**Kick-off: 300 mm wafer flipper**

Our customer is a start-up building a back-side inspection tool. Its first tools go to pilot users this year. It needs a unit that takes a wafer from the tool's robot by the rim, centres it and turns it over. It doesn't need notch finding.

**Wafer and robot**
- Wafer: 300 ±0.2 mm, 0.775 mm thick, 130 g. Touch only the outer 3 mm.
- Transfer plane: 202 mm above the deck, before and after turning. The robot can be taught any path and is true to 1.5 mm level and 0.5 mm in height.
- Centre the wafer within 0.5 mm.
- Turn 180° and back at 240°/s, each way within 1.5 s, 1,500 times a day.
- If power or air fails, the wafer stays held and the angle stays put.

**Fit**
- Deck: four M8 threads, 208 mm across by 240 mm front to back. Allow 12 mm of sideways shift each way and 1 mm of levelling.
- Space with everything moving: 350 wide, 600 long, 400 high.
- Mass budget: 5.8 kg.
- Supply: 24 V DC, 37 W continuous, 3 A peak, through M12 sockets with 4 and 8 pins. Clean air at 4 bar comes in 3 mm tube, and a suction line in 6 mm tube. The tool provides an emergency-stop contact.
- Clean room: wear dust must be drawn away from the wafer.

**Business**
- 60 units a year, at €3,500 each for parts and labour.
- A small precision machine shop will make it. There is no money for moulds or dies, and one fitter assembles with hand tools.
- A user's technician should be able to exchange the gripping end in 30 minutes.

# The design

**What the wafer and robot ask for**

The wafer weighs 0.13 × 9.81 = 1.3 N, so strength is easy. The hard parts are touching only the rim, returning to the same height and holding on without power. The worst grip case is halfway through the turn, when the wafer stands on edge and its weight tries to push a pad open.

**1. Grip the rim at four points**

A vacuum chuck is simpler, but it touches the face outside the permitted 3 mm. I use four grooved pads on a U-shaped yoke. The 90° groove has its root at 12 mm diameter, a 16 mm upper rim and a 14.5 mm lower lip. The pads overlap the wafer by at most 1.8 mm.

**2. Put the turning axis in the wafer's plane**

An axis through the middle of the yoke would be simpler to balance. The wafer would then lie about 20 mm off the axis and change height by 40 mm at each turn. So the axis lies in the wafer's plane, 202 mm above the deck, and the yoke sits above it. The yoke's underside is 4 mm over that plane.

The price is imbalance. A stainless sector opposite the yoke, 46 mm in radius and 16 thick, gives part of it back and also serves as the end stop.

**3. Springs close, air opens**

A cylinder that closed the grip would drop the wafer when air failed. An electric gripper with its own brake costs more. Here each arm has a sliding finger, closed by a spring and opened by a 6 mm bore cylinder.

- Spring on the wafer: (54 − 33) × 0.23 = 4.8 N. Fully open: (54 − 23) × 0.23 = 7.1 N.
- Cylinder at 4 bar: 28.3 mm² × 0.4 = 11.3 N before friction.
- Wafer on edge: its weight pushes a finger back with about 0.5 N, against 4.8 N.

The stroke is 13 mm: 10 to open and 3 beyond the gripping place. An empty finger runs through those 3 mm and out of its SHUT switch, so the controller can tell an empty grip from a full one. A sensor in the crossbar, 7 mm from the wafer, confirms it.

**4. Let the wafer roll home**

With four fixed pads, friction could hold an off-centre wafer askew. The two rear pads therefore turn on 5 mm pins. Pin friction acts at a small radius: 0.4 × 2.5 / 6.2 = 0.16, or 9°, against 22° on a fixed pad. The tip pads stand fast and keep the wafer from rotating.

For hand-over the wafer passes the pads 4.8 mm ahead of its gripped centre. There the open lips clear it by 2 mm all round. The robot then shifts it level towards the rear pads, and the closing fingers draw it into the grooves.

**5. Guide the fingers on bought rails**

A plain slide would need fitting and would shed dust. Each finger rides on a size 7 miniature rail inside the arm. The rail lies on a ledge of the yoke and the carriage on a shoulder of the finger, so machined faces set the pad's height and pitch. The cylinder's rod only pushes, so it can't fight the rail.

The wafer presses each tip pad outward with 4.8 × 126 / 92.3 = 6.6 N. The finger's 7075 blade is 5.5 mm thick at its thinnest and bends about 0.07 mm.

**6. Turn through a belt and a hollow spindle**

A gearmotor in line with the axis saves a belt, but it blocks the way for cables. I put it 78 mm below and drive through 16 and 48 teeth. The spindle keeps a 12 mm bore for one cable, one air tube and an earth lead. For half a turn a slack loop is enough, so there's no slip ring or rotary air joint to pay for.

| Flip axis | Needed | Given |
|---|---|---|
| Torque | about 0.4 N m against gravity (taken as 2 kg, 20 mm off axis) and 0.65 to reach 240°/s in 0.15 s (0.023 kg m², estimated) | 0.041 × 10 × 3 × 0.8 = 0.98 N m rated, 1.5 peak |
| Holding | 0.4 N m | brake 0.1 × 30 = 3 N m |
| Belt | 0.1 × 10 / 0.8 / 0.0076 = 164 N when the brake slips, with the gearhead's friction | 180 N; so thin a margin needs the brake's highest torque from its maker |

Two 6904 bearings stand 55 mm apart in one straight bore. About 1.7 kg of gripper, 120 mm ahead, loads the front one with 17 × 175 / 55 = 54 N. A wave spring takes out the play.

**7. Stop a runaway**

At peak torque through half a turn, a runaway gathers 1.5 × 3.14 = 4.7 J. Two polyurethane buffers, 26 mm across, catch the sector 3° beyond each end. They can give 5 mm before metal meets metal. The yoke's fall can add 0.8 J. The blow peaks near 2.4 kN, which puts 85 N m on the hub and 3.9 kN on the rear bearing, just over its static rating of about 3.7 kN. The striker's key presses its slot with 2400 × 38 / 10 / 16.5 = 550 MPa, past yield. Buffers with more travel or a lower current limit, and a longer key in a longer striker hub, must be worked out before release; then a runaway stop is to be tested and the bearings checked after one.

**8. Build the column from plates**

A cast housing suits the shape but needs a pattern, and 60 a year won't repay it. Milled 6061 plates form the column: a 16 mm front plate, two 8 mm walls and a top frame, closed by 1 mm sheet covers. The base has 9 mm slots with 29 mm of travel for the M8 screws. Three M20×1 sleeves level the column by 1 mm a turn, and an M6 screw through each locks it.

**9. Keep dust off the wafer**

The spindle flange runs in a labyrinth with a 0.5 mm radial gap. The suction line draws air in at the arms' mouths, through the hollow spindle. The sealed bearings let none through at the labyrinth, so a slot in the bearing cap and a 6 mm hole in the front plate join the recess behind the flange to the column. What the hole's 28 mm² draws comes in by the labyrinth's 3.14 × 46.5 × 0.5 = 73 mm², at 28 / 73 = 0.4 of the speed in the hole. The valve's exhaust is piped out. A bellows on each finger would be tighter, but it would add drag and wear.

**Making**
- Milled 6061: base, levelling plate, column plates, bearing cap, hub, yoke and lid, motor plate, switch blocks, spring seats. Inside corners suit standard cutters.
- Milled 7075: fingers and rear pad brackets.
- Turned: bearing barrel, spacer, buffer posts, sleeves, pins and stop posts. The spindle's bearing seats are ground.
- Turned acetal: the pads. PEEK should wear longer, but acetal bar is far cheaper.
- Laser-cut 5052: covers, panels, home flag and rail strips. The cover and hood are also bent.
- Milled and broached stainless: the striker.
- Coiled stainless wire: the closing springs.
- Etched and soldered FR4: two circuit boards.
- Bought: gearmotor with brake and encoder, belt, pulleys, bearings, guides, cylinders, valve, switches, sensors, buffers and connectors.

**Assembly and service**
1. Screw the buffers to the mid wall, the wall to the levelling plate, and that to the base. Add the controller board.
2. Fit the barrel and front plate. Slip cap and wave spring over the spindle, press on the bearings by their inner rings with the spacer between, slide them in and screw the cap down.
3. Add pulley, motor and belt. Slide the motor plate to tension the belt, then fit striker, locknut, flag, switches and valve.
4. Build the gripper on the bench and put it on the spindle with four screws from the front.
5. Thread the cable, tube and earth lead, and close the lid.
6. Add top frame, rear plate and covers.

To exchange the gripper, open the lid, free the cable, tube, clip and earth lead, and undo the four flange screws.

**Check against the brief**
- Rim contact: met, 1.8 mm of 3.
- Robot error, level: clearance met, 2 mm against 1.5. The last shift must be taught to end 4 mm short of home, so that with the yoke level the wafer can't hit the rear pads: that leaves 4 × 101 / 156 = 2.6 mm, against 1.5 of level error, 0.5 of height error on the groove's 45° flank, 0.1 for the pad's end play and 0.1 for the wafer's size. Drawing it in from there is to be tested: the wafer slides up to 4 + 1.5 = 5.5 mm on the robot's blade, whose rests must not rub it beyond the outer 3 mm.
- Robot error, height: to be tested. The groove takes in 0.76 mm on its tighter side, but backlash in the gearhead can tilt the yoke. The 0.76 − 0.5 = 0.26 mm left, 126 mm out, allows 0.35° at the gearhead, a limit its order must state.
- Same height after turning: to be tested, for the same reason.
- Centring within 0.5 mm: to be tested. Wafer diameter alone moves the centre 0.15 mm.
- Half turn: about 0.9 s calculated; to be tested.
- 1,500 turns a day: to be tested, above all the cable loop and the acetal pads.
- Power or air failure: met by springs (4.8 N against 0.5) and brake (3 N m against 0.4), within that backlash.
- Deck: met, 14.5 mm of shift each way against 12, and 26 − 18 − 6 = 2 mm of levelling thread against 1.
- Space: met, 313 wide, 578 long with a wafer but without the tool's plugs, 358 high at the top of the sweep, in 350 × 600 × 400. Behind the sockets 600 − 334 − 221 = 45 mm is left, so the plugs must be angled.
- Mass: missed. I estimate 6.6 kg against 5.8, despite the pocketed plates. Magnesium plate is 34% lighter than aluminium, so 0.8 / 0.34 = 2.4 kg of base and column would have to be made of it, at a higher price and in a shop equipped for chips that can catch fire. That only just reaches 5.8 kg, so a weighing must confirm it; will the customer pay for that, or accept 6.6 kg?
- Peak current: met, 2 + 0.2 + 0.25 = about 2.5 A against 3. Continuous power: to be tested, since motor, brake and valve alone take 36 W and the 5 V supply up to 6 more, over the 37 if the motor never rests. Its mean current over the tool's cycle has to be worked out.
- Dust: missed at the rear pads' pins, where no air is drawn; elsewhere to be tested. The arms' mouths are open, so cleanliness depends on the suction. They also leave too little suction in the arms to clear the pins, so a thin tube must run from the suction line through the spindle to both rear pads. Its branch off the suction fitting, its way past the cables in the yoke and its mouth at each pin have to be worked out. A test must show that pins, recess and mouths all draw enough. The model below has neither the tube nor any lighter plates yet, and it can't be released before the tube is in and the customer has answered on mass.
- Exchange in 30 minutes: to be tested. The cable's 16 mm wide plug must pass the hub's 14 mm wide opening endways.
- Connections and emergency stop: met, with M12 sockets of 4 and 8 pins, 3 and 6 mm tube fittings, and the tool's contact cutting power to motor, brake and valve.
- One fitter, hand tools: to be tested, above all pressing on the bearings.
- €3,500: not costed; parts and hours have to be priced before release. Plate construction, acetal, the brushed gearmotor and the cable loop serve it.

One compromise and one open point remain. The robot must shift the wafer 4.8 − 4 = 0.8 mm in and, once the fingers have opened again, 4.8 mm out. The pads insulate, so the earthed yoke doesn't drain charge from the wafer: does the customer need static-dissipative tip pads?

design.py (build123d, millimetres) builds the pieces and their assembly, and ends with product, the parts list, where each made piece names the folder of its shop programs. Its other words: bodies: what moves as one, the first standing still; joins: how the copies of a body hold; joints: a tree, each at 0 in the pose drawn; stops: copies that meet at the end of a range; couples: gears, screws, belts and cables; springs: their two ends; cables: drawn only; order: each copy with the way it comes from, and how far; show: about six seconds of the product at work; stands: false if it is held, hung or bolted down; mounted: what a wall, door or bench holds; in_place: wound, tied or threaded where it sits; yearly: how many are made in a year; spec: the ratings, loads, sizes and flows of such a product; drives: what moves each axis; tools: tool points with their payload; tolerances: datums, sizes and fits that matter, by piece. Part 1 of 3:

FILE: design.py
"""Wafer aligner gripper unit: a yoke grips a wafer by its rim, centres it and turns it over."""
import math

from build123d import *


# ---------------------------------------------------------------- standard screws and their holes
PITCH = {2: 0.4, 3: 0.5, 4: 0.7, 5: 0.8, 6: 1, 20: 1}
TAP_DRILL = {2: 1.6, 3: 2.5, 4: 3.3, 5: 4.2, 6: 5, 20: 19}
CLEAR = {2: 2.4, 3: 3.4, 4: 4.5, 6: 6.6, 8: 9}
COUNTERBORE = {2: 4.4, 3: 6.5, 4: 8, 6: 11}
SINK = {2: 1.5, 3: 7, 4: 4.5, 6: 6.5}  # depth of the counterbore
COUNTERSINK = {3: 6.72, 4: 8.96}  # ISO 10642
CAP_HEAD = {2: (3.8, 1.5), 3: (5.5, 2.5), 4: (7, 3), 6: (10, 5)}  # ISO 4762: head, key
EDGE = 1  # chamfer on the edges in view
LEAD = 0.5  # lead-in of seats and pilots
PILOT_FIT, SLIP_FIT, LOOSE_FIT = 0.02, 0.03, 0.05  # play on the diameter, taken off the shaft
PRESS_FIT = 0.02  # a pin's seat is reamed so much under size
R6, R8, R10, R12 = 3.2, 4.5, 5.5, 6.5  # inside corners, by the cutter that leaves them

# ---------------------------------------------------------------- axes and wafer
AXIS_Z = 202
FLIP, OVERTRAVEL = 180, 3  # degrees
OPENING, PRELOAD = 10, 3  # a finger opens 10 from the wafer, and with no wafer closes 3 further
STROKE = OPENING + PRELOAD
WAFER_D, WAFER_T = 300, 0.775  # SEMI M1: +-0.2, which moves the gripping place by +-0.33; the rim is rounded
PAD_D, PAD_H, GROOVE, PAD_SPIGOT, PAD_RECESS, PAD_THREAD = 16, 18, 2, (7, 2), 2.3, 13
# The wafer comes and goes past the pads' feet, 4.8 ahead of its gripped place, where the open lips clear it by 2 all round
PAD_LIP, PAD_FOOT = (14.5, 0.5), 11  # the lip under the groove, with its land, and the cone's end
ROLLER_PIN, ROLLER_HEAD, END_PLAY = 5, (7.5, 2), 0.2
PAD_Z = AXIS_Z + 13  # the pads' top faces
PAD_CIRCLE = WAFER_D / 2 + PAD_D / 2 - GROOVE + WAFER_T / 2 * (math.sqrt(2) - 1)  # a round rim in a 90 degree groove
REAR_PAD = (119, -83)
WAFER_Y = REAR_PAD[1] - round(math.sqrt(PAD_CIRCLE**2 - REAR_PAD[0] ** 2), 1)
TIP_X = 126
TIP_Y = WAFER_Y - round(math.sqrt(PAD_CIRCLE**2 - TIP_X**2), 1) + PRELOAD

# ---------------------------------------------------------------- base and levelling plate
BASE_X, BASE_Y, BASE_T = 135, (-34, 244), 16
WAIST_X, WAIST_Y = 104, (6, 75)
DECK_X, DECK_Y, DECK_TRAVEL, DECK_SEAT = 104, (-12, 228), 29, (20, 9)  # slots for M8
RELIEF_Y, RELIEF, BASE_SKIN, BASE_RIB, BASE_WINDOW = (28, 208), 4, 3, 4, (80, 38, 198)
LEVEL_X, LEVEL_Y, LOBE_R = 71, (15, 223), 14.5
LEVELLERS = [(-LEVEL_X, LEVEL_Y[0]), (LEVEL_X, LEVEL_Y[0]), (0, LEVEL_Y[1])]
SLEEVE_M, SLEEVE_D, SLEEVE_THREAD, SLEEVE_SLOT, SLEEVE_BORE = 20, 18, 26, (3, 2.5), (12, 36)
TRAY_X, TRAY_Z, TRAY_H, FLANGE_T, TRAY_FLOOR = 55, 66, 36, 18, 2.5
FLANGE_END, FLANGE_SKIN = (130, 165), 3  # where the flange runs out

# ---------------------------------------------------------------- column
COLUMN_X, COLUMN_TOP, COLUMN_R, FRONT_T = 57, 268, 8, 16
COLUMN_FOOT = TRAY_Z - TRAY_H
CORNER_X, CORNER_Z = COLUMN_X - COLUMN_R, (COLUMN_FOOT + COLUMN_R, COLUMN_TOP - COLUMN_R)
DOWEL_X, DOWEL_Z, DOWEL_SLOT, FRONT_POCKET = 25, 55, (1, 6.5), 3  # one dowel locates, the other clocks in a slot
GAUGE_X, GAUGE_Y = 33, 11  # two tapped holes in the top edge
CAP_SIZE, CAP_T, CAP_SCREW, CAP_SKIN = (104, 96), 12, (44, 40), 3
VENT_SLOT, VENT = (-10, 10, -32, -19.5), (6, -40.5)  # air leaves the cap's recess by a slot into the cap's hollow, and that by a hole into the column
WALL_X, WALL_T, MID_Y, REAR_Y = 55.5, 8, 82, 199
MID_WINDOWS = ((-44, -29, -48, 44), (34, 50, -112, -54))
MID_BACK, BACK_Y = MID_Y + WALL_T, REAR_Y + WALL_T
MID_FOOT_X, MID_HEAD_X, REAR_SCREW_X, REAR_SCREW_Z = 46.5, 14, 34, (57, CORNER_Z[1])
FRAME_Z, FRAME_T, HOOD_STEP, FRAME_X = 254, 12, 4, 49
SHEET, SHEET_PLAY, SHEET_HOLE, SEAM_Y, SEAM_GAP, SKIRT_Z = 1, 0.1, 3.8, 138, 2.5, 192
COVER_R, HOOD_R, COVER_SCREW = 6, SHEET, (41, 27)
COVER_Y = (FRONT_T + 0.5, SEAM_Y - SEAM_GAP)
PANEL_Z, LEDGE = (TRAY_Z + 0.5, SKIRT_Z - 0.5), 3
SIDE_Y, PANEL_SCREW_Z, COVER_SCREW_Z = (MID_Y + WALL_T / 2, REAR_Y + WALL_T / 2), (80, 184), (200, 224)
SOCKET_X, SOCKET_Z, SOCKET_D, PANEL_PLAY, REAR_SKIN = 28, 90, 16, 0.5, 2
AIR_Z, AIR_D, SUCTION_Z, SUCTION_D = (120, 140), 8, 130, 12  # supply and exhaust; the line that draws dust out of the column
EARTH_X, LUG = -22, (8, 0.8, 12)  # ring terminal: ring, thickness, length
CLIP_X, CLIP_Z, CLIP_LOOP = 9, 174, (3, 2)  # loop: inside radius, foot

# ---------------------------------------------------------------- flip axis
BEARING_D, BEARING_OD, BEARING_W, BEARING_Y = 20, 37, 9, (4, 59)  # 6904
BALL_D, BALL_PCD = 4.8, 28.5
RACE_D, RACE_OD = 25, 33  # shoulders for the inner and the outer ring
BARREL_D, BARREL_Y, BARREL_FLANGE, BARREL_PCD = 46, (0.5, 71), (68, 5), 58
WAVE_T, LABYRINTH = 2, 0.5
HUB_Y, HUB_T, HUB_R, HUB_PCD, HUB_PILOT, FLANGE = -24, 11, 42, 36, (25, 2), (46, 6)
FLANGE_Y = HUB_Y + HUB_T
CAP_RECESS, HUB_SKIN = CAP_T + FLANGE_Y + FLANGE[1] + 2 * LABYRINTH, 2
HUB_SCREW_X, HUB_SCREW_Z, HUB_DOWEL = 40, (213, 227), (26, 213)
FLANGE_SCREW_A = (-5, -45)  # all lie under the crossbar, where a straight driver reaches them from the front
SPINDLE_BORE, SPINDLE_END, LOCKNUT_H, JAM_NUT_H = 12, 119, 9.6, 6
KEY_W, KEY_Y, KEY_SINK = 4, (73, 105), 2.5  # DIN 6885 A 4x4x32
BELT_PITCH, BELT_W, BELT_T, BELT_Y, TEETH, CENTRES = 3, 9, 1.2, 77, (48, 16), 78  # 255-3GT: it bears 180 N, and the slipping brake pulls 164
PULLEY_R = [z * BELT_PITCH / math.tau - 0.38 for z in TEETH]
PULLEY_Y, PULLEY_WAY = BEARING_Y[1] + BEARING_W, 48
STRIKER_Y, STRIKER_T, STRIKER_R, STRIKER_HUB, SECTOR = 92, 16, 46, 16, 90
FLAG_Y, FLAG_T, FLAG_R, FLAG_SCREW_R, FLAG_SCREW_A = STRIKER_Y + STRIKER_T, 1, (20, 47, 53), 29, 20
# A buffer takes the yoke at its top speed (0.2 J) in 1 mm, and a runaway at the current limit (4.7 J) in about 4; its post's head lies 5 deep.
BUFFER_R, BUFFER_D, BUFFER_BORE, BUFFER_L = 38, 26, 13.5, 14
POST_D, POST_HEAD, POST_SPIGOT, POST_THREAD = 14, (16, 2), (12, 5), 14
BUFFER_A = 90 - SECTOR / 2 - OVERTRAVEL - math.degrees(math.asin(BUFFER_D / 2 / BUFFER_R))
SWITCH_A, SWITCH_R, SWITCH_HOLES, BLOCK = 90 - SECTOR / 2, 58, 14, (10, 22, 12)
MOTOR_Z, MOTOR_D, MOTOR_PILOT, MOTOR_PCD, SHAFT_D, SHAFT_FLAT = AXIS_Z - CENTRES, 32, 16, 26, 6, 2.5
MOTOR_LENGTHS = (31, 42, 17, 13)  # gearhead, motor, brake, encoder
MOTOR_PLATE, MOTOR_SLOT, TENSION = (62, 50, 4), (24, 15), 5
MOTOR_Y, PULLEY_HUB, SET_SCREW_Y = MID_BACK + MOTOR_PLATE[2], (14, 12), 9
VALVE_X, VALVE_Z, VALVE, VALVE_HOLES = -44, 118, (15, 44, 14), 14

# ---------------------------------------------------------------- yoke
YOKE_Z, YOKE_H, LID_T, LID_RECESS = 206, 28, 5, 2.5
LID_Z = YOKE_Z + YOKE_H
ARM_X, ARM_END, ARM_R = (119, 152), -223, 14
BAR_Y, NOSE_Y, NOSE_X, SHOULDER = -65, -74, (48, 58), (126, -40)
NECK_X, NECK_H, LID_RUN_OUT = 22, 5, 4
LID_SCREWS = [(141.5, -42.5), (61, -57), (29.5, -34.5)]
EDGE_SCREWS = [(122.8, -142), (122.8, -210)]
WINDOW, WINDOW_Z = (5, 11), 221.5
END_HOLES = [(123, 213), (123, 230)]  # two tapped holes in the end of each arm
CHANNEL_X, MOUTH_X, DECK_Z, FLOOR_Z, WELL_Y, THROAT_X = (126, 149), 144.5, 212, 209, -138, 18
NOTCH_X, NOTCH_Y, NOTCH_Z = (104, 130), (-55, -101), 227
SEAT_NOTCH = (140, -210)  # the arm's outer corner is open from below, where the blue spring seat looks out
BRACKET_FACE, BRACKET_SCREWS, LUG_T, LUG_R = -68, [(111, -60.5), (123, -62)], 6, 6
BRACKET_DOWELS, BRACKET_PLAY = [(125, -95.5), (117, -60)], 0.7  # the first locates, the second clocks in a slot
GUIDE_Z, RAIL_Y, RAIL_PITCH, RAIL = 222, -182, 15, (7, 4.8, 75)  # MGN7: width, height, length
RAIL_HOLES = [RAIL_Y + k * RAIL_PITCH for k in range(-2, 3)]
CARRIAGE, CARRIAGE_Y, CARRIAGE_HOLES = (17, 8, 30.8), -191, (12, 13)  # MGN7H
# Two reference shoulders set the height and the pitch of each tip pad: the rail lies on a ledge of the arm, the carriage on one of the finger.
RAIL_LEDGE, RAIL_LEDGE_Z, SHOULDER_W, SHOULDER_Z = 1, GUIDE_Z - RAIL[0] / 2, 2, GUIDE_Z - CARRIAGE[0] / 2
STRIP = (16, 1, 57)
STOP, STOP_D, STOP_THREAD = (135.5, -172), 7, 8
FINGER_X, FINGER_T, FINGER_Z, TAIL_Z, TIP_R = CHANNEL_X[0] + CARRIAGE[1], 5.5, (210, 222), 231, 7.5
TAIL_Y, SPRING_Y, STEP_Y, KNEE_Y, FINGER_HOLE = -150, (-178, -214), -207.5, -226, (-240, 4)
SPRING_X, SPRING_D, SPRING_WIRE, SPRING_FREE, SPRING_COILS = 144.5, 4.6, 0.5, 54, 35  # 0.23 N/mm
SEAT, SEAT_Y, SEAT_SCREW_Y, SEAT_THREAD = (8, 27, 17), -220, (-197, -205), 8
SPRING_SCREW, GUIDE_PIN, PIN_SEAT = (6, 6), 30, 10
CYLINDER_X, CYLINDER_Y, CYLINDER, CYLINDER_HOLES = 137.5, -143, (20, 35, 14), 13
CYLINDER_BORE, PISTON_GAP = 31, 0.2  # the bore's depth, and what is left behind the piston with the finger on its stop
ROD_D, ROD_Z, MAGNET_Y = 4, DECK_Z + CYLINDER[2] / 2, 28  # the piston's magnet behind the cylinder's face, with the finger on its stop
# A switch is on within 1.5 of its place. SHUT is set on the gripping place, so a finger that closes on nothing runs out of it again.
REED, REEDS = (3, 12), {"SHUT": (2, MAGNET_Y - PRELOAD), "OPEN": (-2, MAGNET_Y - STROKE)}
SENSOR_Y, SENSOR_HOLES, SENSOR_EYE, TEE, TEE_EYE = -64, 20, 7, (-3, -49), (-6, 5.5)
YOKE_CLIP, YOKE_EARTH = (26, -56.5, DECK_Z), (-36, -61, DECK_Z)

# ---------------------------------------------------------------- boards
BOARD_T = 1.6
MAIN_BOARD, MAIN_AT, MAIN_HOLES = (94, 84), (0, 141, 39), (42, 37)
YOKE_BOARD, YOKE_AT, YOKE_HOLES = (64, 19), (84, -39.5, DECK_Z), 28.5
SERIES = {"XH": (2.5, 4.9, 5.8, 9.8), "PH": (2, 3.9, 4.5, 8)}  # JST: pitch, ends, width, mated height
MAIN_PLUGS = {  # series, poles, x, y, turn
    "J1": ("XH", 4, -26, 35, 180), "J2": ("PH", 8, 22, 36, 0), "J3": ("XH", 2, -41, -2, 90),
    "J4": ("PH", 2, -41, -14, 90), "J5": ("PH", 4, -12, -36, 0), "J6": ("PH", 2, -41, -25, 90),
    "J7": ("PH", 3, 16, -36, 0), "J8": ("PH", 3, 29, -36, 0), "J9": ("PH", 7, 41, -18, 90)}
YOKE_PLUGS = {
    "J1": ("PH", 7, -12, -4.5, 0), "J2": ("PH", 3, -16, 4.5, 0), "J3": ("PH", 3, -4, 4.5, 0),
    "J4": ("PH", 3, 5, -4.5, 0), "J5": ("PH", 3, 17, -4.5, 0), "J6": ("PH", 3, 17, 4.5, 0)}
YOKE_LINES = {"LEFT_OPEN": "J2", "LEFT_SHUT": "J3", "WAFER": "J4", "RIGHT_OPEN": "J5", "RIGHT_SHUT": "J6"}

UP, DOWN, FRONT, BACK = (0, 0, 1), (0, 0, -1), (0, -1, 0), (0, 1, 0)
SIDES = (-1, 1)
HANG, STAND = (Align.CENTER, Align.CENTER, Align.MAX), (Align.CENTER, Align.CENTER, Align.MIN)


# ================================================================ sketches, features and places
def outline(corners):
    """A sketch through corners (x, y) or (x, y, radius)."""
    points, turns = [Vector(*c[:2]) for c in corners], []
    for k, corner in enumerate(corners):
        p, r = points[k], corner[2] if len(corner) > 2 else 0
        a, b = (points[k - 1] - p).normalized(), (points[(k + 1) % len(points)] - p).normalized()
        half = math.acos(a.dot(b)) / 2
        turns.append((p + a * r / math.tan(half), p + (a + b).normalized() * r * (1 / math.sin(half) - 1), p + b * r / math.tan(half)) if r else (p,))
    with BuildSketch(mode=Mode.PRIVATE) as sketch:
        with BuildLine():
            for last, turn in zip(turns[-1:] + turns, turns):
                if (last[-1] - turn[0]).length > 1e-6:
                    Line(last[-1], turn[0])
                if len(turn) == 3:
                    ThreePointArc(*turn)
        make_face()
    return sketch.sketch


def mirrored(half):
    """The corners of a whole outline from those of its right half."""
    return [*half, *[(-x, *rest) for x, *rest in reversed(half)]]


def panel(x0, x1, y0, y1, r=0):
    return outline([(x0, y0, r), (x1, y0, r), (x1, y1, r), (x0, y1, r)])


def raise_(sketch, z0, z1, mode=Mode.ADD):
    extrude(Pos(0, 0, z0) * sketch, z1 - z0, dir=UP, mode=mode)


def pocket(sketch, z0, z1):
    raise_(sketch, z0, z1, Mode.SUBTRACT)


def turned(profile, mode=Mode.ADD):
    """Revolves corners (diameter, z) or (diameter, z, radius) about z."""
    revolve(Plane.XZ * outline([(d / 2, *rest) for d, *rest in profile]), Axis.Z, mode=mode)


def facing(points, way):
    return [Location(Plane(origin=p, z_dir=way)) for p in points]


def drilled(points, way, d, depth):
    """Holes into the face that looks along way."""
    with Locations(facing(points, way)):
        Cylinder(d / 2, depth, align=HANG, mode=Mode.SUBTRACT)


def tapped(points, way, m, depth):
    """Blind threads; the core hole runs three pitches further."""
    drilled(points, way, m, depth)
    drilled(points, way, TAP_DRILL[m], depth + 3 * PITCH[m])


def counterbored(points, way, m, through, sink=None):
    drilled(points, way, CLEAR[m], through)
    drilled(points, way, COUNTERBORE[m], sink or SINK[m])


def coned(points, way, d):
    """A 90 degree mouth of diameter d."""
    with Locations(facing(points, way)):
        Cone(0, d / 2, d / 2, align=HANG, mode=Mode.SUBTRACT)


def countersunk(points, way, m, through):
    drilled(points, way, CLEAR[m], through)
    coned(points, way, COUNTERSINK[m])


def dowel_slot(point, way, d, turn=0):
    """A pin only clocks the piece in it; something else locates."""
    longer, depth = DOWEL_SLOT
    with BuildSketch(Plane(origin=point, x_dir=(1, 0, 0), z_dir=way), mode=Mode.PRIVATE) as slot:
        SlotOverall(d + longer, d + PILOT_FIT, rotation=turn)
    extrude(slot.sketch, -depth, mode=Mode.SUBTRACT)


def rim(part, z):
    """The outer edges of the level face at z."""
    return max((f for f in part.faces().filter_by(Plane.XY) if abs(f.center().Z - z) < 1e-6), key=lambda f: f.area).outer_wire().edges()


def polar(r, angle, z=0):
    return (r * math.cos(math.radians(angle)), r * math.sin(math.radians(angle)), z)


def circle4(pcd, z=0):
    return [polar(pcd / 2, 45 + 90 * k, z) for k in range(4)]


def corners4(x, y, z=0):
    return [(i * x, j * y, z) for i in SIDES for j in SIDES]


def pairs(points, z):
    return [(s * x, y, z) for s in SIDES for x, y in points]


def upright(y, z=AXIS_Z):
    """The place of a piece whose front face stands at y: its z looks forward, its y up."""
    return Location(Plane(origin=(0, y, z), x_dir=(1, 0, 0), z_dir=FRONT))


def seats(place, points, way=UP):
    return [place * spot for spot in facing(points, way)]


# ================================================================ base and column
def make_base():
    (front, back), top, (window, first, last), rib, roof = BASE_Y, BASE_T, BASE_WINDOW, BASE_RIB, BASE_T - BASE_SKIN
    with BuildPart() as base:
        raise_(outline(mirrored([(BASE_X, front, 16), (BASE_X, WAIST_Y[0], 3), (WAIST_X, WAIST_Y[0], R12), (WAIST_X, WAIST_Y[1], R12),
                                 (BASE_X, WAIST_Y[1], 3), (BASE_X, back, 16)])), 0, top)
        chamfer(rim(base, top), EDGE)
        for z, width in ((0, CLEAR[8]), (top - DECK_SEAT[1], DECK_SEAT[0])):
            with BuildSketch(Plane.XY.offset(z)):
                with Locations(pairs([(DECK_X, y) for y in DECK_Y], 0)):
                    SlotCenterToCenter(DECK_TRAVEL, width)
            extrude(amount=top, mode=Mode.SUBTRACT)
        pocket(panel(-BASE_X - 1, BASE_X + 1, *RELIEF_Y), 0, RELIEF)
        pocket(panel(-window, window, first, last, 10), 0, top)  # window under the column
        pocket(outline(mirrored([(76, front + rib, R12), (76, 2, R12), (58, 2, 4), (58, first - rib, R12)])), 0, roof)  # pockets from below
        for s in SIDES:
            pocket(outline([(s * x, y, R12) for x, y in ((window + rib, 30), (WAIST_X - rib, 30), (WAIST_X - rib, WAIST_Y[1] + rib),
                           (BASE_X - rib, WAIST_Y[1] + rib), (BASE_X - rib, 213), (window + rib, 213))]), 0, roof)
            pocket(panel(s * 14, s * 75, last + rib, back - rib, R12), 0, roof)
        drilled([(x, y, top) for x, y in LEVELLERS], UP, 6, top)
    return base.part


SLEEVE_H = TRAY_Z - BASE_T


def make_levelling_sleeve():
    neck, (bore, deep) = -SLEEVE_THREAD - (SLEEVE_M - SLEEVE_D) / 2, SLEEVE_BORE
    with BuildPart() as sleeve:
        turned([(COUNTERBORE[6], 0), (SLEEVE_M - 1.6, 0), (SLEEVE_M, -0.8), (SLEEVE_M, -SLEEVE_THREAD), (SLEEVE_D, neck),
                (SLEEVE_D, LEAD - SLEEVE_H), (SLEEVE_D - 2 * LEAD, -SLEEVE_H), (bore, -SLEEVE_H), (bore, deep - SLEEVE_H), (CLEAR[6], deep - SLEEVE_H),
                (CLEAR[6], -SINK[6]), (COUNTERBORE[6], -SINK[6])])
        Box(SLEEVE_M + 2, *SLEEVE_SLOT, align=HANG, mode=Mode.SUBTRACT)
    return sleeve.part


def make_levelling_plate():
    """Origin on its top face, under the column's front face."""
    notch, edge, nose = COLUMN_X + 0.3, LEVEL_X + LOBE_R, LEVEL_Y[0] - LOBE_R
    relief, ledge, tail = FRONT_T + R10, MAIN_AT[2] - TRAY_Z, LEVEL_Y[1] + LOBE_R
    inside, rear, lug = TRAY_X - 3, REAR_Y - 12, MAIN_HOLES[0] - 5
    room = [(19, 19.5, R10), (19, 26, 1), (42, 26, R10), (42, 35, 3), (inside, 35, R10), (inside, MID_Y - 4, R10)]
    with BuildPart() as plate:
        raise_(outline(mirrored([(notch - 2 * R10, FRONT_T), (notch - 2 * R10, relief, R10), (notch, relief, R10), (notch, nose, 13), (edge, nose, LOBE_R),
                                 (edge, FLANGE_END[0], 15), (notch, FLANGE_END[1], 15), (notch, REAR_Y), (LOBE_R, REAR_Y, R10), (LOBE_R, tail, LOBE_R)])), -FLANGE_T, 0)
        raise_(panel(-TRAY_X, TRAY_X, FRONT_T, REAR_Y), -TRAY_H, -FLANGE_T)
        pocket(outline(mirrored([*room, (40, MID_Y - 4, 4), (40, MID_BACK + 4, 4), (inside, MID_BACK + 4, R10), (inside, rear, R10)])), ledge, 0)
        first, last = MAIN_AT[1] - MAIN_HOLES[1] + 5, MAIN_AT[1] + MAIN_HOLES[1] - 5
        pocket(outline(mirrored([*room, (lug, MID_Y - 4, 4), (lug, first, 4), (inside, first, R10), (inside, last, R10), (lug, last, 4), (lug, rear, R10)])), TRAY_FLOOR - TRAY_H, ledge)
        for s in SIDES:
            pocket(outline([(s * x, y, R10) for x, y in ((TRAY_X + 2, 30), (edge - 3, 30), (edge - 3, FLANGE_END[0] - 1), (TRAY_X + 2, FLANGE_END[1] - 5))]), -FLANGE_T, -FLANGE_SKIN)
        drilled([(x, y, 0) for x, y in LEVELLERS], UP, SLEEVE_M, FLANGE_T)
        drilled([(x, MAIN_AT[1] + y, ledge) for x, y, _ in corners4(*MAIN_HOLES)], UP, 3, TRAY_H + ledge)
        counterbored(pairs([(MID_FOOT_X, SIDE_Y[0])], -TRAY_H), DOWN, 4, TRAY_H, TRAY_H - 8)
        tapped(pairs([(CORNER_X, FRONT_T)], CORNER_Z[0] - TRAY_Z), FRONT, 6, 12.5)
        drilled(pairs([(DOWEL_X, FRONT_T)], DOWEL_Z - TRAY_Z), FRONT, 4 - PRESS_FIT, 10)
        drilled(pairs([(REAR_SCREW_X, REAR_Y)], REAR_SCREW_Z[0] - TRAY_Z), BACK, 4, 12)
    return plate.part


FRONT_SCREWS = pairs([(CORNER_X, z - AXIS_Z) for z in CORNER_Z], 0)


def make_front_plate():
    """Origin on the flip axis, in its front face; so too the cap, the walls and the hub."""
    side, boss, ear, sill = COLUMN_X - 4, BARREL_FLANGE[0] / 2 + 3, CAP_SCREW[0] - 8, DOWEL_Z - AXIS_Z
    bays = [outline(mirrored([(ear, -boss, R12), (ear, -CAP_SCREW[1] - 8, 4), (side, -CAP_SCREW[1] - 8, R12), (side, sill + 6, R12)])),
            *(panel(s * boss, s * side, 8 - CAP_SCREW[1], CAP_SCREW[1] - 8, R12) for s in SIDES),
            panel(-ear, ear, boss, FRAME_Z - 1 - AXIS_Z, R12), panel(-41, 41, COLUMN_FOOT + 4 - AXIS_Z, sill - 6, R12)]
    with BuildPart() as plate:
        raise_(panel(-COLUMN_X, COLUMN_X, COLUMN_FOOT - AXIS_Z, COLUMN_TOP - AXIS_Z, COLUMN_R), -FRONT_T, 0)
        chamfer(rim(plate, 0), EDGE)
        for s in SIDES:  # ledges behind the front edges of the side panels and the cover
            raise_(panel(s * side, s * WALL_X, TRAY_Z + 4 - AXIS_Z, FRAME_Z - 4 - AXIS_Z, 1), -FRONT_T - LEDGE, -FRONT_T)
        for bay in bays:
            pocket(bay, -FRONT_T, -FRONT_POCKET)
        drilled([(0, 0, 0)], UP, BARREL_D, FRONT_T)
        coned([(0, 0, -FRONT_T)], DOWN, BARREL_D + 2 * LEAD)
        drilled([(0, VENT[1], 0)], UP, VENT[0], FRONT_T)
        counterbored(FRONT_SCREWS, UP, 6, FRONT_T)
        drilled(corners4(*CAP_SCREW), UP, 6, FRONT_T)
        tapped(circle4(BARREL_PCD, -FRONT_T), DOWN, 4, 8.5)
        drilled([(-DOWEL_X, sill, -FRONT_T)], DOWN, 4, 7)
        dowel_slot((DOWEL_X, sill, -FRONT_T), DOWN, 4)
        tapped(pairs([(GAUGE_X, COLUMN_TOP - AXIS_Z)], -GAUGE_Y), BACK, 4, 8)
    return plate.part


def make_bearing_cap():
    (w, h), spigot, (u, v) = CAP_SIZE, BEARING_Y[0] - WAVE_T, (c - 8 for c in CAP_SCREW)
    cross = outline(mirrored([(u, 4 - h / 2, R12), (u, -v, 5), (w / 2 - 4, -v, R12), (w / 2 - 4, v, R12), (u, v, 5), (u, h / 2 - 4, R12)]))
    with BuildPart() as cap:
        raise_(panel(-w / 2, w / 2, -h / 2, h / 2, COLUMN_R), -CAP_T, 0)
        chamfer(rim(cap, 0), EDGE)
        with BuildSketch(Plane.XY.offset(-CAP_T)):
            add(cross)
            Circle(BARREL_D / 2 + 5, mode=Mode.SUBTRACT)
        extrude(amount=CAP_T - CAP_SKIN, mode=Mode.SUBTRACT)
        with Locations((0, 0, -CAP_T)):
            Cylinder((BEARING_OD - LOOSE_FIT) / 2, spigot, align=HANG)
        chamfer(rim(cap, -CAP_T - spigot), LEAD)
        drilled([(0, 0, 0)], UP, FLANGE[0] + 2 * LABYRINTH, CAP_RECESS)
        pocket(panel(*VENT_SLOT, R6), -CAP_T, 2 * LABYRINTH - CAP_RECESS)
        drilled([(0, 0, 0)], UP, RACE_D + 2 * LABYRINTH, CAP_T + spigot)
        counterbored(corners4(*CAP_SCREW), UP, 6, CAP_T)
    return cap.part


def side_holes(heights):
    for s in SIDES:
        tapped([(s * WALL_X, z - AXIS_Z, -WALL_T / 2) for z in heights], (s, 0, 0), 3, 7.5)


SWITCH_SPOTS = [Rot(0, 0, s * SWITCH_A) * Pos(SWITCH_R, 0, 0) for s in SIDES]
SWITCH_SCREWS = [tuple((spot * Pos(0, s * SWITCH_HOLES / 2, 0)).position) for spot in SWITCH_SPOTS for s in SIDES]
BUFFERS = [polar(BUFFER_R, s * BUFFER_A) for s in SIDES]
MOTOR_SCREWS = [(x, y - CENTRES, 0) for x, y, _ in corners4(*MOTOR_SLOT)]
VALVE_SCREWS = [(VALVE_X, VALVE_Z - AXIS_Z + s * VALVE_HOLES / 2, 0) for s in SIDES]


def make_mid_wall():
    foot, head, low, r = TRAY_Z - AXIS_Z, FRAME_Z - AXIS_Z, CENTRES + 3, 12
    lean = math.degrees(math.asin((PULLEY_WAY / 2 - r) / low))
    (a, b, _), (c, d, _) = polar(PULLEY_WAY / 2, -lean), polar(r, -lean)
    with BuildPart() as wall:
        raise_(outline(mirrored([(38, foot + 28, 10), (38, foot), (WALL_X, foot), (WALL_X, head)])), -WALL_T, 0)
        pocket(outline(mirrored([(a, b), (c, d - low)])), -WALL_T, 0)  # the belt comes out to the rear through this opening
        drilled([(0, 0, 0)], UP, PULLEY_WAY, WALL_T)
        drilled([(0, -low, 0)], UP, 2 * r, WALL_T)
        for window in MID_WINDOWS:
            pocket(panel(*window, R12), -WALL_T, 0)
        drilled(BUFFERS, UP, CLEAR[6], WALL_T)
        drilled([(x, y, -WALL_T) for x, y, _ in BUFFERS], DOWN, *POST_SPIGOT)
        drilled(MOTOR_SCREWS, UP, 4, WALL_T)
        drilled(SWITCH_SCREWS + VALVE_SCREWS, UP, 3, WALL_T)
        tapped(pairs([(MID_FOOT_X, foot)], -WALL_T / 2), FRONT, 4, 9)
        tapped(pairs([(MID_HEAD_X, head)], -WALL_T / 2), BACK, 4, 10)
        side_holes(PANEL_SCREW_Z + COVER_SCREW_Z)
    return wall.part


REAR_SCREWS = pairs([(REAR_SCREW_X, z - AXIS_Z) for z in REAR_SCREW_Z], -WALL_T)
SOCKETS = pairs([(SOCKET_X, SOCKET_Z - AXIS_Z)], -WALL_T)
AIR_PORTS = [(-SOCKET_X, z - AXIS_Z, -WALL_T) for z in AIR_Z]
SUCTION_PORT = (SOCKET_X, SUCTION_Z - AXIS_Z, -WALL_T)
CLIP_AT, EARTH_AT = ((x, CLIP_Z - AXIS_Z, 0) for x in (CLIP_X, EARTH_X))


def make_rear_plate():
    foot, head, arch, gap = COLUMN_FOOT - AXIS_Z, FRAME_Z + FRAME_T + HOOD_STEP - AXIS_Z, TRAY_Z + 1 - AXIS_Z, LOBE_R + R10 + 1
    with BuildPart() as plate:
        raise_(outline(mirrored([(gap, arch, R10), (gap, foot), (WALL_X, foot, 2), (WALL_X, head, 2)])), -WALL_T, 0)
        for low, high in ((arch + 6, CLIP_AT[1] - 5), (CLIP_AT[1] + 5, FRAME_Z - 2 - AXIS_Z)):
            pocket(panel(-45, 45, low, high, R10), REAR_SKIN - WALL_T, 0)
        counterbored(REAR_SCREWS, DOWN, 4, WALL_T)
        drilled(SOCKETS, DOWN, SOCKET_D + PANEL_PLAY, WALL_T)  # M12 panel sockets, M16 x 1.5 bodies
        drilled(AIR_PORTS, DOWN, AIR_D + PANEL_PLAY, WALL_T)
        drilled([SUCTION_PORT], DOWN, SUCTION_D + PANEL_PLAY, WALL_T)
        drilled([CLIP_AT], UP, 3, WALL_T)
        drilled([EARTH_AT], UP, 4, WALL_T)
        side_holes(PANEL_SCREW_Z + COVER_SCREW_Z)
    return plate.part


FRAME_WINDOWS = ((FRONT_T + 17, MID_Y - 2), (MID_BACK + 2, SEAM_Y - 2), (SEAM_Y + 6, REAR_Y - 12))


def make_top_frame():
    top, step, ((a, b), (c, d), (e, f)) = FRAME_T + HOOD_STEP, SEAM_Y + 1, FRAME_WINDOWS
    with BuildPart() as frame:
        extrude(Plane.XZ.offset(-FRONT_T) * outline(mirrored([(WALL_X, 0), (WALL_X, FRAME_T, COVER_R)])), REAR_Y - FRONT_T, dir=BACK)
        raise_(panel(R12 - FRAME_X, FRAME_X - R12, step, REAR_Y), FRAME_T, top)
        pocket(outline(mirrored([(35, FRONT_T + 4, R12), (35, a, 4), (FRAME_X, a, R12), (FRAME_X, b, R12)])), 0, top)
        pocket(panel(-FRAME_X, FRAME_X, c, d, R12), 0, top)
        pocket(outline(mirrored([(FRAME_X, e, R12), (FRAME_X, f, R12), (28, f, 1), (28, REAR_Y - 4, R12)])), 0, top)
        drilled(pairs([COVER_SCREW], FRAME_T), UP, 3, FRAME_T)
        counterbored(pairs([(MID_HEAD_X, SIDE_Y[0])], FRAME_T), UP, 4, FRAME_T)
        tapped(pairs([(CORNER_X, FRONT_T)], CORNER_Z[1] - FRAME_Z), FRONT, 6, 12)
        drilled(pairs([(REAR_SCREW_X, REAR_Y)], REAR_SCREW_Z[1] - FRAME_Z), BACK, 4, 12)
    return frame.part


COVER_X, COVER_Z = WALL_X + SHEET_PLAY, FRAME_Z + FRAME_T
HOOD_Z = COVER_Z + HOOD_STEP


def saddle(top, radius, y0, y1, screw_y):
    """A sheet bent over the column; origin under its top, in line with the column's front face."""
    drop, out = SKIRT_Z - top, COVER_X + SHEET
    section = outline(mirrored([(out, SHEET, radius + SHEET), (out, drop), (COVER_X, drop), (COVER_X, 0, radius)]))
    extrude(Plane.XZ.offset(-y0) * section, y1 - y0, dir=BACK)
    drilled([(out, screw_y, z - top) for z in COVER_SCREW_Z], (1, 0, 0), SHEET_HOLE, 2 * out)


def make_housing_cover():
    with BuildPart() as cover:
        saddle(COVER_Z, COVER_R, *COVER_Y, SIDE_Y[0])
        drilled(pairs([COVER_SCREW], SHEET), UP, SHEET_HOLE, SHEET)
    return cover.part


def make_rear_hood():
    with BuildPart() as hood:
        saddle(HOOD_Z, HOOD_R, SEAM_Y, BACK_Y, SIDE_Y[1])
    return hood.part


def make_side_panel():
    """Flat; its x runs along the column and its y up."""
    with BuildPart() as sheet:
        raise_(panel(COVER_Y[0], BACK_Y, *PANEL_Z, 1), 0, SHEET)
        drilled([(y, z, SHEET) for y in SIDE_Y for z in PANEL_SCREW_Z], UP, SHEET_HOLE, SHEET)
    return sheet.part


# ================================================================ flip axis
BARREL_SCREWS = circle4(BARREL_PCD, -BARREL_FLANGE[1])


def make_bearing_barrel():
    """Origin in the flange's seat."""
    nose, lip, end = (FRONT_T - y for y in (BARREL_Y[0], PULLEY_Y, BARREL_Y[1]))
    pilot, (flange, t), body = BARREL_D - PILOT_FIT, BARREL_FLANGE, BEARING_OD + 7
    with BuildPart() as barrel:
        turned([(BEARING_OD + 2 * LEAD, nose), (pilot - 2 * LEAD, nose), (pilot, nose - LEAD), (pilot, 0), (flange, 0), (flange, -t), (body, -t), (body, end),
                (RACE_OD, end), (RACE_OD, lip), (BEARING_OD, lip), (BEARING_OD, nose - LEAD)])
        drilled(BARREL_SCREWS, DOWN, CLEAR[4], t)
    return barrel.part


THREAD_Y, THREAD_RELIEF = FLAG_Y + 1, (18.4, 2.5)
FLANGE_SCREWS = pairs([polar(HUB_PCD / 2, angle)[:2] for angle in FLANGE_SCREW_A], 0)


def make_spindle():
    """Origin in the flange's face."""
    shoulder, seat, thread, end = (FLANGE_Y - y for y in (BEARING_Y[0], PULLEY_Y - 1, THREAD_Y, SPINDLE_END))
    pilot, nose, (flange, t), (neck, relief), slip = HUB_PILOT[0] - PILOT_FIT, HUB_PILOT[1], FLANGE, THREAD_RELIEF, BEARING_D - SLIP_FIT
    with BuildPart() as spindle:
        turned([(SPINDLE_BORE + 6, nose), (pilot - 2 * LEAD, nose), (pilot, nose - LEAD), (pilot, 0), (flange, 0), (flange, -t), (RACE_D, -t), (RACE_D, shoulder),
                (BEARING_D, shoulder), (BEARING_D, seat), (slip, seat - LEAD), (slip, thread + relief), (neck, thread + relief), (neck, thread), (BEARING_D, thread),
                (BEARING_D, end + 0.8), (BEARING_D - 1.6, end), (SPINDLE_BORE + 2, end), (SPINDLE_BORE, end + 1), (SPINDLE_BORE, nose - 3)])
        drilled(FLANGE_SCREWS, UP, 4, t)
        drilled([(0, -HUB_PCD / 2, 0)], UP, 3 - PRESS_FIT, t)
        with BuildSketch(Plane.XZ.offset(KEY_SINK - BEARING_D / 2)):
            with Locations((0, FLANGE_Y - sum(KEY_Y) / 2)):
                SlotOverall(KEY_Y[1] - KEY_Y[0], KEY_W, rotation=90)
        extrude(amount=-KEY_W, mode=Mode.SUBTRACT)
    return spindle.part


SPACER_L, SPACER_BORE = BEARING_Y[1] - BEARING_Y[0] - BEARING_W, BEARING_D + 0.1


def make_bearing_spacer():
    with BuildPart() as spacer:
        turned([(SPACER_BORE + 2 * LEAD, 0), (RACE_D, 0), (RACE_D, -SPACER_L), (SPACER_BORE + 2 * LEAD, -SPACER_L), (SPACER_BORE, LEAD - SPACER_L), (SPACER_BORE, -LEAD)])
    return spacer.part


KEYWAY_TO = BEARING_D / 2 - KEY_SINK + KEY_W + 0.3
FLAG_SCREWS = [polar(FLAG_SCREW_R, s * FLAG_SCREW_A - 90) for s in SIDES]


def keyed_bore(depth):
    drilled([(0, 0, 0)], UP, BEARING_D, depth)
    pocket(panel(-KEY_W / 2, KEY_W / 2, 0, KEYWAY_TO), -depth, 0)


def sector(radius):
    return outline([(0, 0), polar(2 * radius, -90 - SECTOR / 2)[:2], polar(2 * radius, -90 + SECTOR / 2)[:2]])


def make_striker():
    """It meets the buffers, and hangs opposite the yoke as its counterweight."""
    wedge = sector(STRIKER_R)
    with BuildPart() as striker:
        with BuildSketch() as plan:
            Circle(STRIKER_R)
            add(wedge, mode=Mode.INTERSECT)
            Circle(STRIKER_HUB)
            fillet([v for v in plan.vertices() if v.Y < -1 and abs(math.hypot(v.X, v.Y) - STRIKER_HUB) < 1e-3], R10)
            fillet([v for v in plan.vertices() if abs(math.hypot(v.X, v.Y) - STRIKER_R) < 1e-3], 2)
        extrude(amount=-STRIKER_T)
        keyed_bore(STRIKER_T)
        coned([(0, 0, 0)], UP, BEARING_D + 2 * LEAD)
        tapped([(x, y, -STRIKER_T) for x, y, _ in FLAG_SCREWS], DOWN, 3, 8)
    return striker.part


def make_home_flag():
    """A disc that stays in both switches' slots; each edge of the notch in its rim marks one level position."""
    bore, notch, outside = FLAG_R
    wedge = sector(outside)
    with BuildPart() as flag:
        with BuildSketch() as plan:
            Circle(outside)
            add(wedge, mode=Mode.SUBTRACT)
            Circle(notch)
            fillet([v for v in plan.vertices() if v.Y < -1], 1)
            Circle(bore, mode=Mode.SUBTRACT)
            for s in SIDES:
                with Locations(Rot(0, 0, s * FLAG_SCREW_A) * Pos(0, -FLAG_SCREW_R)):
                    SlotCenterToCenter(3, CLEAR[3], mode=Mode.SUBTRACT)
        extrude(amount=-FLAG_T)
    return flag.part


def make_buffer_post():
    """Origin in its shoulder; the spigot takes the blow into the mid wall."""
    (head, t), spigot, foot = POST_HEAD, POST_SPIGOT[0] - PILOT_FIT, LEAD - POST_SPIGOT[1]
    with BuildPart() as post:
        turned([(0, foot), (spigot - 2 * LEAD, foot), (spigot, foot + LEAD), (spigot, 0), (POST_D, 0), (POST_D, BUFFER_L), (head, BUFFER_L), (head, BUFFER_L + t), (0, BUFFER_L + t)])
        tapped([(0, 0, foot)], DOWN, 6, POST_THREAD)
    return post.part


def make_switch_block():
    w, l, h = BLOCK
    with BuildPart() as block:
        raise_(panel(-w / 2, w / 2, -l / 2, l / 2, 2), -h, 0)
        drilled([(0, s * SWITCH_HOLES / 2, 0) for s in SIDES], UP, CLEAR[3], h)
    return block.part


def make_motor_plate():
    w, h, t = MOTOR_PLATE
    with BuildPart() as plate:
        with BuildSketch():
            RectangleRounded(w, h, 4)
            Circle(MOTOR_PILOT / 2, mode=Mode.SUBTRACT)
            with Locations(corners4(*MOTOR_SLOT)):
                SlotCenterToCenter(TENSION, CLEAR[4], rotation=90, mode=Mode.SUBTRACT)
        extrude(amount=-t)
        countersunk(circle4(MOTOR_PCD), UP, 3, t)
        coned([(0, 0, -t)], DOWN, MOTOR_PILOT + 2 * LEAD)
    return plate.part


HUB_SCREWS = pairs([(HUB_SCREW_X, z - AXIS_Z) for z in HUB_SCREW_Z], -HUB_T)
HUB_DOWELS = pairs([(HUB_DOWEL[0], HUB_DOWEL[1] - AXIS_Z)], 0)


def make_hub_plate():
    wing, top, way = HUB_SCREW_X + 7, HUB_SCREW_Z[1] + 6 - AXIS_Z, 7
    shield, upper = outline(mirrored([(22, -33, 12), (wing, 2, 8), (wing, top, 5)])), panel(-HUB_R, HUB_R, top - 1, HUB_R + 1)
    with BuildPart() as hub:
        with BuildSketch() as plan:
            Circle(HUB_R)
            add(upper, mode=Mode.INTERSECT)
            add(shield)
            fillet([v for v in plan.vertices() if abs(math.hypot(v.X, v.Y) - HUB_R) < 1e-3 and abs(v.Y - top) < 1e-3], R12)
        extrude(amount=-HUB_T)
        drilled([(0, 0, -HUB_T)], DOWN, HUB_PILOT[0], HUB_PILOT[1] + LEAD)
        with Locations((0, 0, -HUB_T)):
            Cone(HUB_PILOT[0] / 2 + LEAD, HUB_PILOT[0] / 2, LEAD, align=STAND, mode=Mode.SUBTRACT)
        pocket(panel(-way, way, -way, 20, R8), -HUB_T, -HUB_SKIN)  # way for the cable and the tube
        pocket(panel(-way, way, YOKE_Z + 0.5 - AXIS_Z, 20, R8), -HUB_T, 0)
        counterbored(FLANGE_SCREWS, UP, 4, HUB_T)
        counterbored(HUB_SCREWS, DOWN, 4, HUB_T)
        drilled(HUB_DOWELS[:1], UP, 3, 7)
        dowel_slot(HUB_DOWELS[1], UP, 3)
        dowel_slot((0, -HUB_PCD / 2, -HUB_T), DOWN, 3, 90)
    return hub.part


# ================================================================ yoke and fingers
def yoke_plan(further=0):
    """further: the slanted shoulders run on by so much behind the rear face."""
    slant = (ARM_X[1] - SHOULDER[0]) / (HUB_Y - SHOULDER[1])
    return outline(mirrored([(SHOULDER[0] - further * slant, HUB_Y + further, 12), (ARM_X[1], SHOULDER[1], 10), (ARM_X[1], ARM_END, ARM_R), (ARM_X[0], ARM_END, 2),
                             (ARM_X[0], BAR_Y, R12), (NOSE_X[1], BAR_Y, 8), (NOSE_X[0], NOSE_Y, 4)]))


def seat_notch(s):
    (x, y), out, past = SEAT_NOTCH, ARM_X[1] + 1, ARM_END - 5
    return outline([(s * x, y, R8), (s * out, y), (s * out, past), (s * x, past)])


FLOOR_SCREWS = [STOP, *((SPRING_X, y) for y in SEAT_SCREW_Y)]
CYLINDER_SCREWS = [(CYLINDER_X + s * CYLINDER_HOLES / 2, CYLINDER_Y + CYLINDER[1] / 2) for s in SIDES]
SMALL_SCREWS = [*pairs([(SENSOR_HOLES / 2, SENSOR_Y)], FLOOR_Z), (TEE[0] + TEE_EYE[0], TEE[1] + TEE_EYE[1], DECK_Z)]
YOKE_BOARD_SCREWS = [(YOKE_AT[0] + s * YOKE_HOLES, YOKE_AT[1]) for s in SIDES]


def make_yoke():
    """Origin in the plane of its underside, at the column's front face. Its channels are."""
    deck, floor, (inner, outer), past = DECK_Z - YOKE_Z, FLOOR_Z - YOKE_Z, CHANNEL_X, ARM_END - 5
    back, boss, ridge, front, block = HUB_Y - 4, HUB_Y - 17, NOTCH_Y[0] + 4, BAR_Y + 4, (NOTCH_X[1] + 4, NOTCH_Y[1] - 3)
    mouth, ledge = [(outer, ARM_END + 8, R8), (MOUTH_X, ARM_END + 8, 0), (MOUTH_X, past, 0)], inner + RAIL_LEDGE
    with BuildPart() as yoke:
        raise_(yoke_plan(), 0, YOKE_H)
        for wall, level in ((inner, RAIL_LEDGE_Z - YOKE_Z), (ledge, deck)):
            pocket(outline(mirrored([(THROAT_X, HUB_Y + 5), (THROAT_X, boss, 5), (47, boss, 3), (47, back, R8), (120, back, 8), (outer, -57, 8), *mouth, (wall, past),
                                     (wall, block[1], R8), (*block, 2), (block[0], -57, 3), (128, ridge, 3), (100, ridge, 3), (100, front, R8),
                                     (67, front, R8), (67, ridge, 5), (55, ridge, 5), (55, front - 1.5, R8), (46.5, NOSE_Y + 4, R8)])), level, YOKE_H)
        pocket(panel(-THROAT_X, THROAT_X, HUB_Y - 11, HUB_Y + 5, R8), floor, deck)  # the cables come in from the hub here
        pocket(panel(-15, 15, SENSOR_Y - 6, SENSOR_Y + 6, R8), floor, deck)  # the wafer sensor's seat: its lens is 7 from the wafer
        for s in SIDES:
            pocket(outline([(s * x, y, r) for x, y, r in [(ledge, WELL_Y, R8), (outer, WELL_Y, R8), *mouth, (ledge, past, 0)]]), floor, deck)
            pocket(seat_notch(s), 0, NOTCH_Z - YOKE_Z)
            pocket(panel(s * (YOKE_AT[0] - 24), s * (YOKE_AT[0] + 24), back - 2, ridge + 2, R8), floor, deck)
            pocket(outline([(s * NOTCH_X[0], NOTCH_Y[0], R8), (s * NOTCH_X[1], NOTCH_Y[0], R8), (s * NOTCH_X[1], NOTCH_Y[1], R8), (s * NOTCH_X[0], NOTCH_Y[1])]), 0, NOTCH_Z - YOKE_Z)
            drilled([(s * ARM_X[0], y, GUIDE_Z - YOKE_Z) for y in RAIL_HOLES], (-s, 0, 0), CLEAR[3], inner - ARM_X[0])
        with BuildSketch(Plane.XZ.offset(-NOSE_Y)):
            with Locations((0, WINDOW_Z - YOKE_Z)):
                SlotOverall(WINDOW[1], WINDOW[0], rotation=90)
        extrude(amount=-4, mode=Mode.SUBTRACT)
        tapped(pairs(LID_SCREWS, YOKE_H), UP, 4, 8.5)
        tapped(pairs(EDGE_SCREWS, YOKE_H), UP, 3, 6)
        drilled(pairs(BRACKET_SCREWS, YOKE_H), UP, 3, LID_Z - NOTCH_Z)
        drilled(pairs(BRACKET_DOWELS, YOKE_H), UP, 3 - PRESS_FIT, LID_Z - NOTCH_Z)
        drilled([*pairs(CYLINDER_SCREWS, deck), (*YOKE_CLIP[:2], deck)], UP, 3, deck)
        drilled([(*YOKE_EARTH[:2], deck)], UP, 4, deck)
        drilled([(x, y, deck) for x, y, *_ in SMALL_SCREWS + YOKE_BOARD_SCREWS], UP, 2, deck)
        drilled([(0, SENSOR_Y, deck)], UP, SENSOR_EYE, deck)  # the wafer sensor looks down through it
        countersunk(pairs(FLOOR_SCREWS, 0), DOWN, 3, floor)
        tapped([(s * x, ARM_END, z - YOKE_Z) for s in SIDES for x, z in END_HOLES], FRONT, 3, 6)
        tapped([(x, HUB_Y, v + AXIS_Z - YOKE_Z) for x, v, _ in HUB_SCREWS], BACK, 4, 11)
        drilled(pairs([(HUB_DOWEL[0], HUB_Y)], HUB_DOWEL[1] - YOKE_Z), BACK, 3 - PRESS_FIT, 7)
    return yoke.part


def make_yoke_lid():
    with BuildPart() as lid:
        raise_(yoke_plan(LID_RUN_OUT), 0, LID_T)
        chamfer(rim(lid, LID_T), EDGE)
        raise_(yoke_plan(), 0, LID_T, Mode.INTERSECT)
        loft([Pos(0, 0, LID_T + h) * panel(h - NECK_X, NECK_X - h, NOSE_Y + EDGE + h, HUB_Y) for h in (0, NECK_H)])  # the neck, level with the hub's crown
        pocket(outline(mirrored([(36, -42, 4), (36, -29, R12), (126, -29, R12), (126, -61, R12), (68, -61, R12), (68, -50, 4), (53, -50, 4),
                                 (53, -62, R12), (46, -69, R12)])), 0, LID_RECESS)  # recesses over the channels
        for s in SIDES:
            for y0, y1 in ((BAR_Y, STOP[1] + 8), (STOP[1] - 8, ARM_END + 9)):
                pocket(panel(s * (CHANNEL_X[0] + 2), s * (CHANNEL_X[1] - 1), y0, y1, R12), 0, LID_RECESS)
        countersunk(pairs(LID_SCREWS, LID_T), UP, 4, LID_T)
        countersunk(pairs([*EDGE_SCREWS, STOP], LID_T), UP, 3, LID_T)
    return lid.part


def pad_seat(top, m, d):
    """The recess for a pad's spigot or pin under a finger or bracket, and the screw's hole from the top."""
    countersunk([(0, 0, top)], UP, m, top)
    drilled([(0, 0, 0)], DOWN, d, PAD_RECESS)


def from_tip(corners):
    return [(x - TIP_X, y - TIP_Y, *rest) for x, y, *rest in corners]


CARRIAGE_SCREWS = [(CARRIAGE_Y + dy, GUIDE_Z + dz) for dy, dz, _ in corners4(CARRIAGE_HOLES[1] / 2, CARRIAGE_HOLES[0] / 2)]

def make_right_finger():
    """Origin on the pad's axis, in its seat. What the arm hides is."""
    flank, lug, notch = FINGER_X + FINGER_T, SPRING_X + 3, STOP[0] + STOP_D / 2 + 0.5
    shut, wide = STOP[1] - STOP_D / 2, STOP[1] + STOP_D / 2 + STROKE  # the notch's ends meet the stop post
    low, top = (z - PAD_Z for z in FINGER_Z)
    bend, lean = STEP_Y - 2, 4  # the blade leans inward from here to the knee
    shoulder, blade = (outline(from_tip([
        (FINGER_X - step, bend + (KNEE_Y - bend) * step / lean, 6), (FINGER_X - step, shut), (notch, shut, R6), (notch, wide, R6), (FINGER_X - 1, wide), (FINGER_X - 1, TAIL_Y, 1),
        (lug, TAIL_Y, 1), (lug, SPRING_Y[0]), (flank, SPRING_Y[0], R6), (flank, STEP_Y - 4, 40), (TIP_X + TIP_R, TIP_Y), (TIP_X - 2, TIP_Y), (FINGER_X - lean, KNEE_Y, 20)]))
        for step in (SHOULDER_W, 0))
    with BuildPart() as finger:
        with BuildSketch(Plane.XY.offset(low)) as plan:
            add(blade)
            Circle(TIP_R)
            fillet(plan.vertices().sort_by_distance((0, TIP_R))[0], 8)
        extrude(amount=TAIL_Z - FINGER_Z[0])
        raise_(shoulder, low, SHOULDER_Z - PAD_Z)
        pocket(panel(-2 * TIP_R, 3 * TIP_R, -2 * TIP_R, STEP_Y - TIP_Y), top, TAIL_Z - PAD_Z)
        pocket(panel(-2 * TIP_R, 2 * TIP_R, -2 * TIP_R, PAD_D / 2 + 4), low, 0)  # room for the pad
        pad_seat(top, 4, PAD_SPIGOT[0])
        counterbored(from_tip([(flank, y, z - PAD_Z) for y, z in CARRIAGE_SCREWS]), (1, 0, 0), 2, FINGER_T)
        drilled(from_tip([(flank, FINGER_HOLE[0], (low + top) / 2)]), (1, 0, 0), FINGER_HOLE[1], 2 * TIP_R)
        for d, depth in ((3 - PRESS_FIT, TAIL_Y - SPRING_Y[0]), (CLEAR[3], TAIL_Y - SPRING_Y[0] - PIN_SEAT - 2)):  # the spring pin's seat, relieved from behind
            drilled(from_tip([(SPRING_X, TAIL_Y, GUIDE_Z - PAD_Z)]), BACK, d, depth)
    return finger.part


def make_left_finger():
    right = make_right_finger()
    with BuildPart() as finger:
        add(right)
        mirror(about=Plane.YZ, mode=Mode.REPLACE)
    return finger.part


def from_rear_pad(corners):
    return [(x - REAR_PAD[0], y - REAR_PAD[1], *rest) for x, y, *rest in corners]


def make_right_bracket():
    """Origin on the pad's axis, in the underside of the lug."""
    foot, roof, (left, right), back = YOKE_Z - PAD_Z, NOTCH_Z - PAD_Z, (NOTCH_X[0] + BRACKET_PLAY, NOTCH_X[1] - BRACKET_PLAY), NOTCH_Y[0] - BRACKET_PLAY
    block = from_rear_pad([(left, BRACKET_FACE, 2), (left, back, R8), (right, back, R8), (right, BRACKET_FACE)])
    face, side, end = BRACKET_FACE - REAR_PAD[1], right - REAR_PAD[0], NOTCH_Y[1] + BRACKET_PLAY - REAR_PAD[1]
    toe, ((x0, y0), (x1, y1)) = [(1.5, end, 4), (side, end, R8)], from_rear_pad(BRACKET_DOWELS)  # the toe carries the front dowel
    with BuildPart() as bracket:
        raise_(outline(block), foot, roof)
        raise_(outline([(-LUG_R - R8, face + 1), (-LUG_R - R8, face), (-LUG_R, face, R8), (-LUG_R, -2.5, LUG_R), (1.5, -10, R8), *toe, (side, face + 1)]), 0, LUG_T)
        raise_(outline([(1.5, -8, 2), *toe, (side, -8, 2)]), LUG_T, roof)
        drilled([(x0, y0, roof)], UP, 3, roof)
        dowel_slot((x1, y1, roof), UP, 3, math.degrees(math.atan2(y1 - y0, x1 - x0)))
        pad_seat(LUG_T, 3, ROLLER_PIN)
        counterbored(from_rear_pad([(x, y, foot) for x, y in BRACKET_SCREWS]), DOWN, 3, NOTCH_Z - YOKE_Z)
    return bracket.part


def make_left_bracket():
    right = make_right_bracket()
    with BuildPart() as bracket:
        add(right)
        mirror(about=Plane.YZ, mode=Mode.REPLACE)
    return bracket.part


def pad_outside():
    """The 90 degree groove that the wafer's edge lies in, the lip under it and the lead-in cone."""
    level, root, (lip, land) = AXIS_Z - PAD_Z, PAD_D - 2 * GROOVE, PAD_LIP
    edge = level - (lip - root) / 2
    return [(PAD_D, level + GROOVE), (root, level, 0.3), (lip, edge), (lip, edge - land), (PAD_FOOT, -PAD_H)]


def make_pad():
    """At a finger's tip; it stands fast, and keeps the wafer from turning. Origin in its top face."""
    spigot, high = PAD_SPIGOT[0] - LOOSE_FIT, PAD_SPIGOT[1]
    with BuildPart() as pad:
        turned([(0, high), (spigot - 2 * LEAD, high), (spigot, high - LEAD), (spigot, 0), (PAD_D - 2 * LEAD, 0), (PAD_D, -LEAD), *pad_outside(), (0, -PAD_H)])
        tapped([(0, 0, high)], UP, 4, PAD_THREAD)
    return pad.part


ROLLER_FLOOR, ROLLER_RECESS = ROLLER_HEAD[1] + 0.3 - PAD_H, ROLLER_HEAD[0] + 0.5


def make_roller_pad():
    """A rear pad. It turns on its pin, so a wafer that is off centre rolls home on it and on the tip pads: the fingers push 18 degrees
    off its normal, and the pin's friction (0.4 x 2.5 / 6.2) holds 9. Origin in the bracket's underside."""
    hub, top = ROLLER_RECESS, -END_PLAY / 2
    with BuildPart() as pad:
        turned([(ROLLER_PIN, top), (hub, top), (hub, -LEAD), (PAD_D - 2 * LEAD, -LEAD), (PAD_D, -2 * LEAD), *pad_outside(),
                (ROLLER_RECESS, -PAD_H), (ROLLER_RECESS, ROLLER_FLOOR), (ROLLER_PIN, ROLLER_FLOOR)])
    return pad.part


ROLLER_SLOT, ROLLER_THREAD = (1.5, 1), 8


def make_roller_pin():
    """It is screwed against the floor of the bracket's recess, which leaves the pad its end play."""
    d, (head, t), neck = ROLLER_PIN - LOOSE_FIT, ROLLER_HEAD, ROLLER_FLOOR - END_PLAY / 2
    with BuildPart() as pin:
        turned([(0, PAD_RECESS), (d - 0.6, PAD_RECESS), (d, PAD_RECESS - 0.3), (d, neck), (head, neck), (head, neck - t), (0, neck - t)])
        tapped([(0, 0, PAD_RECESS)], UP, 3, ROLLER_THREAD)
        with Locations((0, 0, neck - t)):
            Box(head + 2, *ROLLER_SLOT, align=STAND, mode=Mode.SUBTRACT)
    return pin.part


STOP_H = LID_Z - FLOOR_Z


def make_stop_post():
    with BuildPart() as post:
        Cylinder(STOP_D / 2, STOP_H, align=STAND)
        tapped([(0, 0, STOP_H)], UP, 3, STOP_THREAD)
        tapped([(0, 0, 0)], DOWN, 3, STOP_THREAD)
    return post.part
